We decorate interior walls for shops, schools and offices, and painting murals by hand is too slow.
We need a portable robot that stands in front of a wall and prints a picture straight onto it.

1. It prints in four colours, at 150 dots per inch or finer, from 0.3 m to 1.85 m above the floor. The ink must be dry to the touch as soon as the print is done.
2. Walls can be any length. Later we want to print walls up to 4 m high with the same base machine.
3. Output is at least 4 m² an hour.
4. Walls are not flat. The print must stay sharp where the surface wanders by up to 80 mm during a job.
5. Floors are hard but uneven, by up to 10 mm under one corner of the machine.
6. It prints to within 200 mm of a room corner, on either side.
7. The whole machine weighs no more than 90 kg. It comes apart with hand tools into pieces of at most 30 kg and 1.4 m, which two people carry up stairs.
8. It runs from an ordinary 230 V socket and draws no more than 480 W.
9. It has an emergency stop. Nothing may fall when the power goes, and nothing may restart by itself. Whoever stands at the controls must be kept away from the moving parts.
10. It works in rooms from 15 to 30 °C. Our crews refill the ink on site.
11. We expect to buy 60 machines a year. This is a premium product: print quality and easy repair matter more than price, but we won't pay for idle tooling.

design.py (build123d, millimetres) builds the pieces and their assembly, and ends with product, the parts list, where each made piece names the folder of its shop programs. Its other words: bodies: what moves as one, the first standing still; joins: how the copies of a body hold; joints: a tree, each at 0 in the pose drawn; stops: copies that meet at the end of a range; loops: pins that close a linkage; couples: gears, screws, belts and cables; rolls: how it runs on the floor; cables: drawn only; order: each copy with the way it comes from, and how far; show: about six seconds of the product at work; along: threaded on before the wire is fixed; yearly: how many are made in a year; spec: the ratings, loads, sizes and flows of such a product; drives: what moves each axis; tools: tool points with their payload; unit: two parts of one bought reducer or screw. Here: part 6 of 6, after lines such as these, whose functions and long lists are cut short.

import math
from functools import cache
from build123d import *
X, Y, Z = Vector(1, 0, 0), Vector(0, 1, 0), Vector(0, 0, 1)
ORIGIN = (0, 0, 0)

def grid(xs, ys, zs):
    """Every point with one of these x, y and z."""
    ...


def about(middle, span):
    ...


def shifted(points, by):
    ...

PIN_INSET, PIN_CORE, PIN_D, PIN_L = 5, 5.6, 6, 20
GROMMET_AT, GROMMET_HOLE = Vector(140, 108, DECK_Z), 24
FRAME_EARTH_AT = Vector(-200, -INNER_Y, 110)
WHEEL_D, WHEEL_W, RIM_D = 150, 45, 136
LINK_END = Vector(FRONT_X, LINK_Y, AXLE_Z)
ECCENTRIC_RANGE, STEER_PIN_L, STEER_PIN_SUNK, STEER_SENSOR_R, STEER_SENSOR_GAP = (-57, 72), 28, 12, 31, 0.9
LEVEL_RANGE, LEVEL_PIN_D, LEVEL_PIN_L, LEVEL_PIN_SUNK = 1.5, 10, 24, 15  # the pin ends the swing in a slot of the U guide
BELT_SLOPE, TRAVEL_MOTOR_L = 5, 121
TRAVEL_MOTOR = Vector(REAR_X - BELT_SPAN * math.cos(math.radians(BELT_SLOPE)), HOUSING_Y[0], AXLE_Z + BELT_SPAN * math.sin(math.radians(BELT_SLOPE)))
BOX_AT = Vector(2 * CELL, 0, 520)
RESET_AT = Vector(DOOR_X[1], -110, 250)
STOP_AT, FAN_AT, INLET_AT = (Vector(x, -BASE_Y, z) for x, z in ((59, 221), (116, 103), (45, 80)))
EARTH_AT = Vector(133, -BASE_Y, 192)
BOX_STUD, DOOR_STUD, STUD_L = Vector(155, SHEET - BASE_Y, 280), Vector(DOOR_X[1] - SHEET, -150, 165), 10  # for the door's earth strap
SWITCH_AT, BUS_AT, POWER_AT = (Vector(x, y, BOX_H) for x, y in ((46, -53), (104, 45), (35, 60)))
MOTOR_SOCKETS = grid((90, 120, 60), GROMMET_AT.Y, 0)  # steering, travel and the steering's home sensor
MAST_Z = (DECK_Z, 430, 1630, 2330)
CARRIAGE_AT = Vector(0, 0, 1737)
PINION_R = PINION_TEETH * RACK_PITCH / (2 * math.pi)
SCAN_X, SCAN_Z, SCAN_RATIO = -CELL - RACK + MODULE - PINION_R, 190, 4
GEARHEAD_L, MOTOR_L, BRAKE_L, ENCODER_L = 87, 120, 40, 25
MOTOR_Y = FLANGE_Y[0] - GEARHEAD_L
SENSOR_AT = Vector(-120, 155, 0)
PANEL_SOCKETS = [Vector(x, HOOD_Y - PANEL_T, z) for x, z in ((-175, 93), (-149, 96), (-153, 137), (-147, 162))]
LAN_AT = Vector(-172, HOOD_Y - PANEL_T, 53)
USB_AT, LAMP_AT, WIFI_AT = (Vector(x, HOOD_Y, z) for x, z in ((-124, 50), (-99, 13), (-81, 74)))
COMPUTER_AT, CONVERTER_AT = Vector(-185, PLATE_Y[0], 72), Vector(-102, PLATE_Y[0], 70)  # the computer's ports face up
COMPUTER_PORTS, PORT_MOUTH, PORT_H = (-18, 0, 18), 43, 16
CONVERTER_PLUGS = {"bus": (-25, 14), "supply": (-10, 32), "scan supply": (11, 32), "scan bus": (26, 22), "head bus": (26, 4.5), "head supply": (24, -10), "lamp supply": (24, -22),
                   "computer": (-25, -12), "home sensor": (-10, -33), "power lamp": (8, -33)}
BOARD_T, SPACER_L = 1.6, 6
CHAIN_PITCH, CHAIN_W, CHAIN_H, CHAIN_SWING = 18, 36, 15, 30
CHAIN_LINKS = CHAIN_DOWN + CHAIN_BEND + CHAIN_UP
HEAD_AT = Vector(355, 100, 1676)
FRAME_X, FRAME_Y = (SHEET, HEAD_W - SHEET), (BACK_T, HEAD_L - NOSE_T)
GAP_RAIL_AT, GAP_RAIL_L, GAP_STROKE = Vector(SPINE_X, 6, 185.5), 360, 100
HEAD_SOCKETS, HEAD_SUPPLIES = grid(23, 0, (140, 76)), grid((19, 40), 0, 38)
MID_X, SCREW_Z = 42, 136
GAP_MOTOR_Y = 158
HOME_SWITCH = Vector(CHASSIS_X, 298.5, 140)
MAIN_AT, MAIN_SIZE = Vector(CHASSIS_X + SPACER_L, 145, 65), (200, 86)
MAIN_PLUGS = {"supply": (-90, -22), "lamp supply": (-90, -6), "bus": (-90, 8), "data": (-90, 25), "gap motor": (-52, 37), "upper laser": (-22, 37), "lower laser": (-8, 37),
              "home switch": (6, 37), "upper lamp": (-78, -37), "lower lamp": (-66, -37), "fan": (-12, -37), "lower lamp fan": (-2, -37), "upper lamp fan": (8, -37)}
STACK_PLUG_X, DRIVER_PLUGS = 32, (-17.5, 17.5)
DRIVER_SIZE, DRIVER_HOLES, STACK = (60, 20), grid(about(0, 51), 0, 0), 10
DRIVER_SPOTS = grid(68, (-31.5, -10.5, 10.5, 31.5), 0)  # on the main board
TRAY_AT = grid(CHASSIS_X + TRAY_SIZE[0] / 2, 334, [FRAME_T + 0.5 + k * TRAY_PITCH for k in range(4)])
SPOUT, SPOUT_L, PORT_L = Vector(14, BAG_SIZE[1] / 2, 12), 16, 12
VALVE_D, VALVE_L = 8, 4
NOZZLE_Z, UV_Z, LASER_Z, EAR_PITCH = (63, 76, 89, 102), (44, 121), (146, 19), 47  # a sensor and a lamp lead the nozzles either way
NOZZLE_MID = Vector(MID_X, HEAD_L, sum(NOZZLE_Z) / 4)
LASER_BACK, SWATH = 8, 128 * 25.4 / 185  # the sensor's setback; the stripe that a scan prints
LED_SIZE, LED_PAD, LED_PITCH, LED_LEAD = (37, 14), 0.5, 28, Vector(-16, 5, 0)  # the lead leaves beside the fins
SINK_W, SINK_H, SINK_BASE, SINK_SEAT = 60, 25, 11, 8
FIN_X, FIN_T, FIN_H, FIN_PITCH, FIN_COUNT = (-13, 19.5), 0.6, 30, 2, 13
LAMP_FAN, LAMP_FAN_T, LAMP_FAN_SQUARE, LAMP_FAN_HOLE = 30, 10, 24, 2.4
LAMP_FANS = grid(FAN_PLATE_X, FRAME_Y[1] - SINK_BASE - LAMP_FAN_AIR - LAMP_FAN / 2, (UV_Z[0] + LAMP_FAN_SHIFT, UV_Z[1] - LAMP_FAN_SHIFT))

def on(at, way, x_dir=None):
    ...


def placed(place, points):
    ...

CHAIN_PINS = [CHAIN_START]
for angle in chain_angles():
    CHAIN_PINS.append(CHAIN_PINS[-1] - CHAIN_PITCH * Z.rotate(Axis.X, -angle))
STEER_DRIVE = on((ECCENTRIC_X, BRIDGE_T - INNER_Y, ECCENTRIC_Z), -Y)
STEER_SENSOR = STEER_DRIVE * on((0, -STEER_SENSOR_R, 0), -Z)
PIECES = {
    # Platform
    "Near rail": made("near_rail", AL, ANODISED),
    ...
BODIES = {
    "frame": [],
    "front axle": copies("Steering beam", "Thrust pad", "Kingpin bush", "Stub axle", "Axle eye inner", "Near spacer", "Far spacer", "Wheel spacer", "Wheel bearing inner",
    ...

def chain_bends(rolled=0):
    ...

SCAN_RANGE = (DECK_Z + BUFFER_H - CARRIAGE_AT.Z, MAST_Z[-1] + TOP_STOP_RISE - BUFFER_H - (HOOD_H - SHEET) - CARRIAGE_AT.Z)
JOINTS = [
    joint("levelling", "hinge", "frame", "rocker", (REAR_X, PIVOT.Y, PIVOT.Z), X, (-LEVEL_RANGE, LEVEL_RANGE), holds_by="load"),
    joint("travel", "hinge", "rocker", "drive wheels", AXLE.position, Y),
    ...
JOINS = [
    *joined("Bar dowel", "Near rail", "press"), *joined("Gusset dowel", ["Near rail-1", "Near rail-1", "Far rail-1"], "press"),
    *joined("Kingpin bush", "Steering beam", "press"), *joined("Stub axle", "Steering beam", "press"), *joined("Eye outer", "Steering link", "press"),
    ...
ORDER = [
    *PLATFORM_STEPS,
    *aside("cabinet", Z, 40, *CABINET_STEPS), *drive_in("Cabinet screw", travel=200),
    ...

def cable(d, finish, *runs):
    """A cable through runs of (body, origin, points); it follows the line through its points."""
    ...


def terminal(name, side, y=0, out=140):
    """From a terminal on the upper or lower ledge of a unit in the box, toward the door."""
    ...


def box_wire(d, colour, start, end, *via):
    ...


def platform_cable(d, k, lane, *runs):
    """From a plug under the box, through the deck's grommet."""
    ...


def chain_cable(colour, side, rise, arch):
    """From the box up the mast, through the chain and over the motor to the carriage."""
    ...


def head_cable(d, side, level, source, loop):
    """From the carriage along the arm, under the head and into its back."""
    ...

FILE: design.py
def board_plug(x, y, z=BOARD_T, rise=22):
    """From a connector on the main board, or on a board above it, outward."""
    return placed(on(MAIN_AT, X), grid(x, y, (z, z + rise)))

def converter_plug(name, rise=22):
    return placed(on(CONVERTER_AT, -Y), grid(*CONVERTER_PLUGS[name], (SPACER_L + BOARD_T, SPACER_L + BOARD_T + rise)))


def computer_port(k):
    """Out of a port's mouth, with room for its plug."""
    return placed(on(COMPUTER_AT, -Y, Z), grid((PORT_MOUTH, PORT_MOUTH + 40), COMPUTER_PORTS[k], SPACER_L + PORT_H / 2))


def into_main(name, rise=22):
    return board_plug(*MAIN_PLUGS[name], rise=rise)[::-1]


def head_wire(d, colour, *points):
    return cable(d, f"{colour} plastic", ("head", HEAD_AT, points))


def lamp_lead(z):
    """From a lamp's back, through its sink and past the fins."""
    return grid(MID_X + LED_LEAD.X, [FRAME_Y[1] - deep for deep in (0, SINK_BASE, SINK_BASE + FIN_H)], z + LED_LEAD.Y)


def fan_cores(at, plug, *via):
    """Plus and minus of a lamp fan, from the back of its frame to the two pins of its plug."""
    start, (x, y) = shifted(grid(-LAMP_FAN_T / 2, (-LAMP_FAN / 2, -LAMP_FAN / 2 - 2), 8), at), MAIN_PLUGS[plug]
    return [head_wire(1.2, colour, *shifted([*start, *map(Vector, via)], 0.7 * side * X), *board_plug(x - 1.25 * side, y, rise=24)[::-1])
            for colour, side in (("red", 1), ("black", -1))]


def hood_wire(d, colour, *points):
    return cable(d, f"{colour} plastic", ("carriage", CARRIAGE_AT, points))


# Supply rails
#   100-240 V, 480 W: lead -> inlet -> main switch -> 6 A breaker -> both supplies.
#   Earth: inlet -> its own screw -> earth terminals -> both supplies, and by the steering lead to a screw on the platform, which the bare mast foot joins
#     to the mast. A strap earths the door, and toothed slot nuts the posts.
#   48 V, 5 A, 7.5 A for 3 s: drive supply -> contactor -> terminal row -> travel driver (2 A a phase), steering driver (0.6 A), and by the grey
#     chain cable and the converter board to the scan motor's own driver (3 A climbing, 5 A speeding up). Scan and travel never run together.
#     The chopper on the terminal row burns the 90 W that the carriage gives back on its way down.
#     The steering driver is set under its motor's rating, so that the motor stalls against a stop without harm to its gearhead.
#   24 V, 6.5 A: logic supply -> terminal row -> box fan and safety relay, and by the grey chain cable to the converter board.
#     The 24 V of brake and head (4.9 A) pass a contact of the safety relay and a second pole of the contactor.
#   The stop button opens both channels of the safety relay, which drops the contactor: drives and lamps are dead, and the brake closes. Letting the button
#     out starts nothing; the relay waits for the reset button, and refuses it if the contactor's mirror contact shows a welded pole.
#   5 V, 2 A: converter board -> computer and wireless adapter. The computer senses the switched 24 V, and halts its job at a stop.
#   35 V, 0.4 A: main board -> head boards -> print heads, switched on after their logic.
#   Scan brake and encoder hang on the scan motor's driver; home sensor and power lamp on the converter board; the steering sensor on the steering driver.
#   The encoder's A and B go on as RS-422 pairs, through the converter board and the head's bus cable, to the controller that fires the nozzles.
#   The head's main board drives gap motor (1 A), lamps (1 A each), ink warmers (0.2 A each), head fan and both lamp fans (0.05 A each), reads both
#     laser sensors, the thermistors and the home switch, and feeds four head boards. The fans run whenever the head has power.
#   The purple cable is the CAN bus between the computer and the drivers in the box.
INLET_PINS = [(INLET_AT.X, -140, INLET_AT.Z), (INLET_AT.X + 2, -128, INLET_AT.Z + 4)]
CABLES = [
    cable(9, "#e2581e plastic", ("frame", ORIGIN, [BOX_AT + INLET_AT - 56 * Y, BOX_AT + INLET_AT - 78 * Y, (104, -298, 574), (73, -320, 520), (27, -330, 448), (-36, -340, 342),
                                                   (-94, -350, 250), (-152, -360, 170), (-217, -370, 93), (-272, -380, 38), (-350, -395, 5), (-420, -410, 4.5)])),
    box_wire(6, "black", INLET_PINS, [(46, -53, 253.5), (46, -53, 225)], (50, -124, 130), (52, -108, 166), (48, -66, 180)),
    box_wire(2.5, "green", [(INLET_AT.X + 7, -140, INLET_AT.Z), (58, -130, 84)], [EARTH_AT + 12 * Y, EARTH_AT + 28 * Y], (110, -128, 150)),
    box_wire(2.5, "green", [EARTH_AT + 12 * Y, EARTH_AT + Vector(6, 28, 4)], terminal("Terminal row", 1, -18, 120), (166, -70, 225), (160, 10, 246)),
    box_wire(2.5, "green", terminal("Terminal row", -1, -30, 130), terminal("Drive supply", -1, 20, 135), (170, -20, 130)),
    box_wire(2.5, "green", terminal("Terminal row", -1, -18, 130), terminal("Logic supply", -1, 14, 130), (162, 22, 120)),
    box_wire(6, "black", [(68, -53, 270), (95, -55, 268)], terminal("Breaker", 1, 0, 100)),
    box_wire(6, "black", terminal("Breaker", -1, -6, 130), terminal("Drive supply", -1, -20, 130), (155, -104, 110)),
    box_wire(6, "black", terminal("Breaker", -1, 6, 130), terminal("Logic supply", -1, 0, 130), (158, -55, 110)),
    box_wire(6, "red", terminal("Drive supply", 1, 20, 130), terminal("Contactor", -1, -14, 120), (146, -40, 172)),
    box_wire(6, "red", terminal("Contactor", 1, -14, 105), terminal("Terminal row", 1, -30, 105)),
    box_wire(6, "blue", terminal("Logic supply", 1, 0, 128), terminal("Terminal row", -1, -24, 110), (140, 14, 178)),
    *[box_wire(4, "blue", [STOP_AT + Vector(0, 43.5, z), (68, -122.2, STOP_AT.Z + z)], terminal("Safety relay", 1, y, 130), (100, -118, STOP_AT.Z + z + 4), (142, -50, 258 + z), (152, 70, 272 + z))
      for y, z in ((0, 0), (-6, -10))],
    cable(4, "blue plastic", ("door", BOX_AT + RESET_AT, [(-15, 0, -21), (-17, 0, -40), (-13, 30, -82)]),  # a loop hangs by the hinges, so that the door opens right round
          ("frame", BOX_AT, [(184, -106, 136), (178, -132, 166), (178, -110, 200), (174, -60, 242), (172, 80, 255), *terminal("Safety relay", 1, 6, 140)[::-1]])),
    box_wire(4, "blue", terminal("Terminal row", -1, 18, 125), terminal("Safety relay", -1, 5, 130)),
    box_wire(4, "blue", terminal("Safety relay", -1, -5, 135), terminal("Contactor", -1, 14, 135), (166, 62, 200)),
    box_wire(4, "black", [FAN_AT + Vector(20, 14, 40), (138, -152, 160)], terminal("Terminal row", 1, 0, 130), (160, -118, 208), (170, -10, 228)),
    box_wire(6, "red", terminal("Terminal row", -1, -12, 90), terminal("Travel driver", 1, -5, 95)),
    box_wire(6, "red", terminal("Terminal row", -1, 12, 85), terminal("Steering driver", 1, -4, 85)),
    box_wire(6, "red", terminal("Terminal row", -1, 30, 85), terminal("Braking chopper", 1, -6, 90)),
    box_wire(7, "grey", terminal("Terminal row", -1, 0, 60), [POWER_AT - 16 * Z, POWER_AT + Vector(12, 0, -32)], (80, 61, 238)),
    box_wire(4, "purple", [BUS_AT - 12 * Z, BUS_AT - 28 * Z], terminal("Travel driver", 1, 9, 110), (122, 56, 235), (132, 56, 170)),
    box_wire(4, "purple", terminal("Travel driver", -1, 9, 100), terminal("Steering driver", 1, 6, 100), (118, 64, 80)),
    cable(2.5, "green plastic", ("frame", BOX_AT, [BOX_STUD + STUD_L * Y, BOX_STUD + 24 * Y, (168, -138, 215)]), ("door", BOX_AT, [DOOR_STUD - 24 * X, DOOR_STUD - STUD_L * X])),
    box_wire(6, "grey", terminal("Travel driver", -1, -5, 115), [MOTOR_SOCKETS[1] + 12 * Z, MOTOR_SOCKETS[1] + 30 * Z], (150, 62, 48), (138, 98, 58)),
    box_wire(6, "grey", terminal("Steering driver", -1, -4, 82), [MOTOR_SOCKETS[0] + 12 * Z, MOTOR_SOCKETS[0] + 26 * Z], (98, 94, 44)),
    box_wire(3, "black", terminal("Steering driver", -1, 6, 76), [MOTOR_SOCKETS[2] + 12 * Z, MOTOR_SOCKETS[2] + 22 * Z], (78, 98, 36)),
    platform_cable(6, 1, (3.5, -2), ("rocker", TRAVEL_MOTOR, [(6, TRAVEL_MOTOR_L + 42, 12), (0, TRAVEL_MOTOR_L + 18, 0), (0, TRAVEL_MOTOR_L, 0)])),
    platform_cable(6, 0, (-3.5, -2), ("frame", GROMMET_AT, [(-35, 0, -36)]), ("frame", STEER_DRIVE.position, [(90, 205, 10), (0, 125, 0), (0, 88, 0)])),
    platform_cable(3, 2, (0, 5), ("frame", GROMMET_AT, [(-35, 8, -40)]), ("frame", STEER_SENSOR.position, [(84, 214, 34), (-10, 135, 8), (0, 60, 0), (0, 20, 0)])),
    cable(2.5, "green plastic", ("frame", STEER_DRIVE.position, [(-8, 88, 0), (-10, 100, 0), (-40, 100, 10)]), ("frame", FRAME_EARTH_AT, [30 * Y, 2.7 * Y])),
    chain_cable("grey", -1, [BOX_AT + POWER_AT + 62 * Z, BOX_AT + POWER_AT + 80 * Z, (72, 120, 935), (20, 156, 990)],
                [(-59, -100, 246), (-86, -60, 277), (-115, -30, 287), (-150, -10, 265), (-170, 0, 213), (-168, 0, 157), (-156, 6, 116), PANEL_SOCKETS[1] - 52 * Y, PANEL_SOCKETS[1] - 40 * Y]),
    chain_cable("#6b3560", 1, [BOX_AT + BUS_AT + 45 * Z, BOX_AT + BUS_AT + 62 * Z, (162, 52, 908), (103, 85, 927), (50, 120, 940), (17, 137, 984)],
                [(-44, -100, 244), (-72, -60, 279), (-112, -20, 287), (-156, 0, 258), (-180, 6, 214), (-184, 6, 158), (-180, 8, 114), PANEL_SOCKETS[0] - 52 * Y, PANEL_SOCKETS[0] - 40 * Y]),
    *[hood_wire(4, "dark grey", (SCAN_X + x, -113, 135), (SCAN_X + x, -108, 120), (-92 + x, -70, 118), (socket.X + 12, 0, socket.Z - 6), socket - 45 * Y, socket - 30 * Y)
      for x, socket in zip((-2.5, 2.5), PANEL_SOCKETS[2:])],
    *[hood_wire(4, "black", (SCAN_X + x / 8, -113, 162.5), (SCAN_X + x / 4, -113, 166), (SCAN_X + x, -105, 167), (SCAN_X + x, y - 10, 167), (SCAN_X + x, y, 170))
      for x, y in ((22, MOTOR_Y - MOTOR_L), (-10, MOTOR_Y - MOTOR_L - BRAKE_L))],
    hood_wire(3, "grey", USB_AT - 4 * Y, USB_AT + Vector(0, -14, 3), (-124, 64, 68), (-113, 70, 74)),
    *[hood_wire(5, "grey", socket + 12 * Y, socket + 35 * Y, *converter_plug(name, 36)[::-1]) for socket, name in zip(PANEL_SOCKETS, CONVERTER_PLUGS)],
    hood_wire(4, "red", *converter_plug("computer"), (-168, 196, 60), (-209.5, 206, 62), (-209.5, 222, 62)),
    hood_wire(5, "grey", LAN_AT + 16 * Y, LAN_AT + 50 * Y, (-195, 170, 120), (-203, 196, 176), *computer_port(2)[::-1]),
    hood_wire(4, "black", USB_AT + 12 * Y, USB_AT + 45 * Y, (-168, 172, 75), (-184, 184, 125), (-185, 200, 174), *computer_port(1)[::-1]),
    hood_wire(4, "black", SENSOR_AT + 28 * Z, SENSOR_AT + 40 * Z, *converter_plug("home sensor", 32)[::-1]),
    hood_wire(4, "black", LAMP_AT + 18 * Y, LAMP_AT + 50 * Y, *converter_plug("power lamp", 42)[::-1]),
    head_cable(6, 1, -1, [*converter_plug("head supply"), (-85, 204, 28)],
               [(104, 28, 86), (139, 0, 76), (164, -40, 28), (160, -70, -17), (122, -80, -30), (72, -72, 12), *shifted(grid(0, (-44, -30), 0), HEAD_SUPPLIES[1])]),
    head_cable(6, -1, -1, [*converter_plug("lamp supply", 16), (-100, 210, 26)],
               [(100, 24, 92), (140, -4, 84), (168, -44, 32), (158, -78, -24), (108, -90, -38), (50, -78, 6), *shifted(grid(0, (-44, -30), 0), HEAD_SUPPLIES[0])]),
    head_cable(4, -1, 1, [*computer_port(0), (-164, 206, 172), (-158, 190, 140), (-152, 186, 70), (-138, 186, 32), (-104, 204, 22)],
               [(112, 30, 78), (175, -40, 40), (160, -80, 16), (118, -90, 14), (68, -85, 48), (34, -74, 116), HEAD_SOCKETS[0] - 56 * Y, HEAD_SOCKETS[0] - 48 * Y, HEAD_SOCKETS[0] - 34 * Y]),
    head_cable(4, 1, 1, [*converter_plug("head bus", 30), (-78, 200, 28)],
               [(120, 26, 72), (189, -50, 14), (175, -80, -8), (145, -90, -10), (98, -85, 2), (42, -66, 60), HEAD_SOCKETS[1] - 48 * Y, HEAD_SOCKETS[1] - 34 * Y]),
    head_wire(5, "grey", *shifted(grid(0, (12, 22), 0), HEAD_SUPPLIES[1]), (50, 42, 41), *into_main("supply")),
    head_wire(5, "grey", *shifted(grid(0, (12, 22), 0), HEAD_SUPPLIES[0]), (32, 32, 52), (50, 42, 58), *into_main("lamp supply")),
    head_wire(4, "grey", *shifted(grid(0, (16, 28), 0), HEAD_SOCKETS[0]), (48, 48, 112), *into_main("data")),
    head_wire(4, "grey", *shifted(grid(0, (16, 26), 0), HEAD_SOCKETS[1]), (48, 40, 75), *into_main("bus")),
    head_wire(4, "black", (MID_X, GAP_MOTOR_Y - 40, SCREW_Z - 14), (MID_X + 2, 104, 120), (46, 94, 110), *into_main("gap motor", 16)),
    head_wire(4, "black", (48, 120, 13), (50, 132, 17), *into_main("fan", 18)),
    head_wire(4, "black", HOME_SWITCH + Vector(3, 0, -6), (16, 292, 118), (34, 200, 110), (40, 164, 105), *into_main("home switch", 12)),
    head_wire(4, "black", (MID_X, 466 - LASER_BACK, LASER_Z[0]), (MID_X + 4, 440, LASER_Z[0]), (60, 390, 118), (62, 300, 110), (62, 150, 106), *into_main("upper laser", 30)),
    head_wire(4, "black", (MID_X, 466 - LASER_BACK, LASER_Z[1]), (MID_X - 6, 442, 21), (20, 428, 45), (18, 422, 85), (22, 395, 106), (52, 300, 108), (52, 160, 104), *into_main("lower laser", 22)),
    head_wire(4, "red", *lamp_lead(UV_Z[1]), (34, 425, 118), (64, 385, 106), (68, 260, 102), (68, 200, 70), (66, 90, 34), *into_main("upper lamp", 32)),
    head_wire(4, "red", *lamp_lead(UV_Z[0]), (24, 436, 62), (24, 432, 90), (28, 416, 104), (52, 385, 102), (60, 260, 100), (60, 200, 66), (58, 100, 34),
              *into_main("lower lamp", 26)),
    *fan_cores(LAMP_FANS[0], "lower lamp fan", (67, 442, 55), (67, 440, 62), (66, 440, 92), (65, 424, 103), (64, 385, 98), (64, 260, 97), (64, 204, 60), (56, 156, 33)),
    *fan_cores(LAMP_FANS[1], "upper lamp fan", (70, 420, 118), (71, 385, 99), (71, 260, 97), (70, 210, 60), (58, 168, 31)),
    *[head_wire(3, "black", *board_plug(STACK_PLUG_X, spot.Y, rise=24), *board_plug(spot.X + DRIVER_PLUGS[0], spot.Y, 2 * BOARD_T + STACK, 14)[::-1]) for spot in DRIVER_SPOTS],
    *[head_wire(1, "white", *board_plug(spot.X + DRIVER_PLUGS[1], spot.Y, 2 * BOARD_T + STACK, 8), (46 - 2 * k, 246 - 2 * k, 94 + 2 * k),
                *grid(42 - 3 * k, (270, 300, 400), 98), (30, 436 + 2 * k, (98 + z) / 2), (30, 452, z), (30, 460, z))
      for k, (spot, z) in enumerate(zip(DRIVER_SPOTS, NOZZLE_Z))],
    *[head_wire(3, "black", *shifted(grid(0, (0, 3), 0), at + SPOUT + (SPOUT_L + PORT_L + VALVE_L - 4) * Y), (MID_X, 448, z), (MID_X, 455, z))
      for at, z in zip(TRAY_AT, NOZZLE_Z)],
]


def stripe(start, end, gaps):
    """One scan, a chain link at a time, while the head follows the wall from one gap to the other."""
    way, steps = (1 if end > start else -1), []
    for rolled in range(start + way, end + way, way):
        move = {f"chain {k}": now - drawn for k, (now, drawn) in enumerate(zip(chain_bends(rolled), chain_bends()), 1)}
        move |= {"scan": -2 * CHAIN_PITCH * rolled, "gap": gaps[0] + (gaps[1] - gaps[0]) * (rolled - start) / (end - start)}
        steps.append({"move": move, "seconds": 0.07, "steady": True})
    return steps


PASSES = 4  # each band is printed in four scans, which give it at least 200 mJ/cm2 from the lamps
APPROACH, STEP = 90, math.degrees(SWATH / PASSES / (WHEEL_D / 2))  # turns of the wheels, and from scan to scan

product = {
    "name": "E1 vertical wall printing robot",
    "yearly": 60,
    "pieces": PIECES,
    "bodies": BODIES,
    "joins": JOINS,
    "joints": JOINTS,
    "stops": [
        {"joint": "scan", "at": SCAN_RANGE[0], "between": ["Hood-1", "Buffer-1"]},
        {"joint": "scan", "at": SCAN_RANGE[1], "between": ["Carriage plate-1", "Top buffer-1"]},
        *[{"joint": "levelling", "at": end, "between": ["Rocker stop pin-1", "U guide-1"]} for end in (-LEVEL_RANGE, LEVEL_RANGE)],
        *[{"joint": "eccentric", "at": end, "between": ["Steering stop pin-1", "Motor bridge-1"]} for end in ECCENTRIC_RANGE],
        *[{"joint": "gap", "at": end, "between": ["Head chassis-1", "Nut tongue-1"]} for end in about(0, GAP_STROKE)],
    ],
    "loops": [
        {"between": ["link", "front axle"], "type": "ball", "at": LINK_END, "axis": Y},
        {"between": [f"chain link {CHAIN_LINKS}", "carriage"], "at": CHAIN_PINS[-1], "axis": X},
    ],
    "couples": [
        {"follows": "travel motor", "drive": "travel", "between": ["Motor pulley-1", "Axle pulley-1"], "belt": "Belt-1"},
        {"follows": "pinion", "drive": "scan", "ratio": math.degrees(1 / PINION_R), "between": ["Pinion-1", "Upper rack-1"]},  # it runs on all three racks
        {"follows": "scan rotor", "drive": "pinion", "ratio": SCAN_RATIO, "between": ["Input hub-1", "Scan shaft-1"], "unit": True},
        {"follows": "lead screw", "drive": "gap", "ratio": 180, "between": ["Lead screw-1", "Gap nut-1"], "unit": True},
    ],
    "rolls": {"along": X, "wheels": [["near wheel", "Free tyre-1"], ["far wheel", "Free tyre-2"], ["travel", "Drive tyre-1"], ["travel", "Drive tyre-2"]], "driven_by": "travel"},
    "drives": [
        {"joint": "travel", "by": ["Travel motor-1", "Travel shaft-1"], "rated": 7, "peak": 14, "speed": 76},  # the motor stalls at 500 N in a belt that bears 535
        # The motor turns the eccentric, whose link swings the axle
        {"joint": "steering", "by": ["Steering motor-1", "Steering shaft-1"], "rated": 80, "peak": 130, "speed": 1},  # 3 and 5 N m on 8 mm of throw, 214 mm from the kingpin
        {"joint": "scan", "by": ["Scan motor-1", "Scan rotor-1"], "rated": 320, "peak": 530, "speed": 555, "brake": True},  # 1.8 and 3 N m, 4:1, 95 %, 1000 rpm
        {"joint": "gap", "by": ["Gap motor-1", "Lead screw-1"], "rated": 120, "peak": 200, "speed": 20},
    ],
    "tools": [{"on": "Nose plate-1", "at": HEAD_AT + NOZZLE_MID, "payload_kg": 2.0}],  # an allowance up to 21.5 kg of moving mass; the head carries only its ink
    "cables": CABLES,
    "order": ORDER,
    "show": [
        {"move": {"travel": APPROACH, "gap": 10, "steering": 0.5}, "seconds": 2},
        *stripe(0, 28, (10, -20)),
        {"move": {"travel": APPROACH + STEP, "steering": 0}, "seconds": 0.6},
        *stripe(28, 0, (-20, 0)),
        {"move": {"travel": APPROACH + 2 * STEP}, "seconds": 0.6},
    ],
    "spec": {"grams": 90000, "size": [None, None, MAST_Z[-1] + PIN_L / 2], "volts": 230, "watts": 480},
}
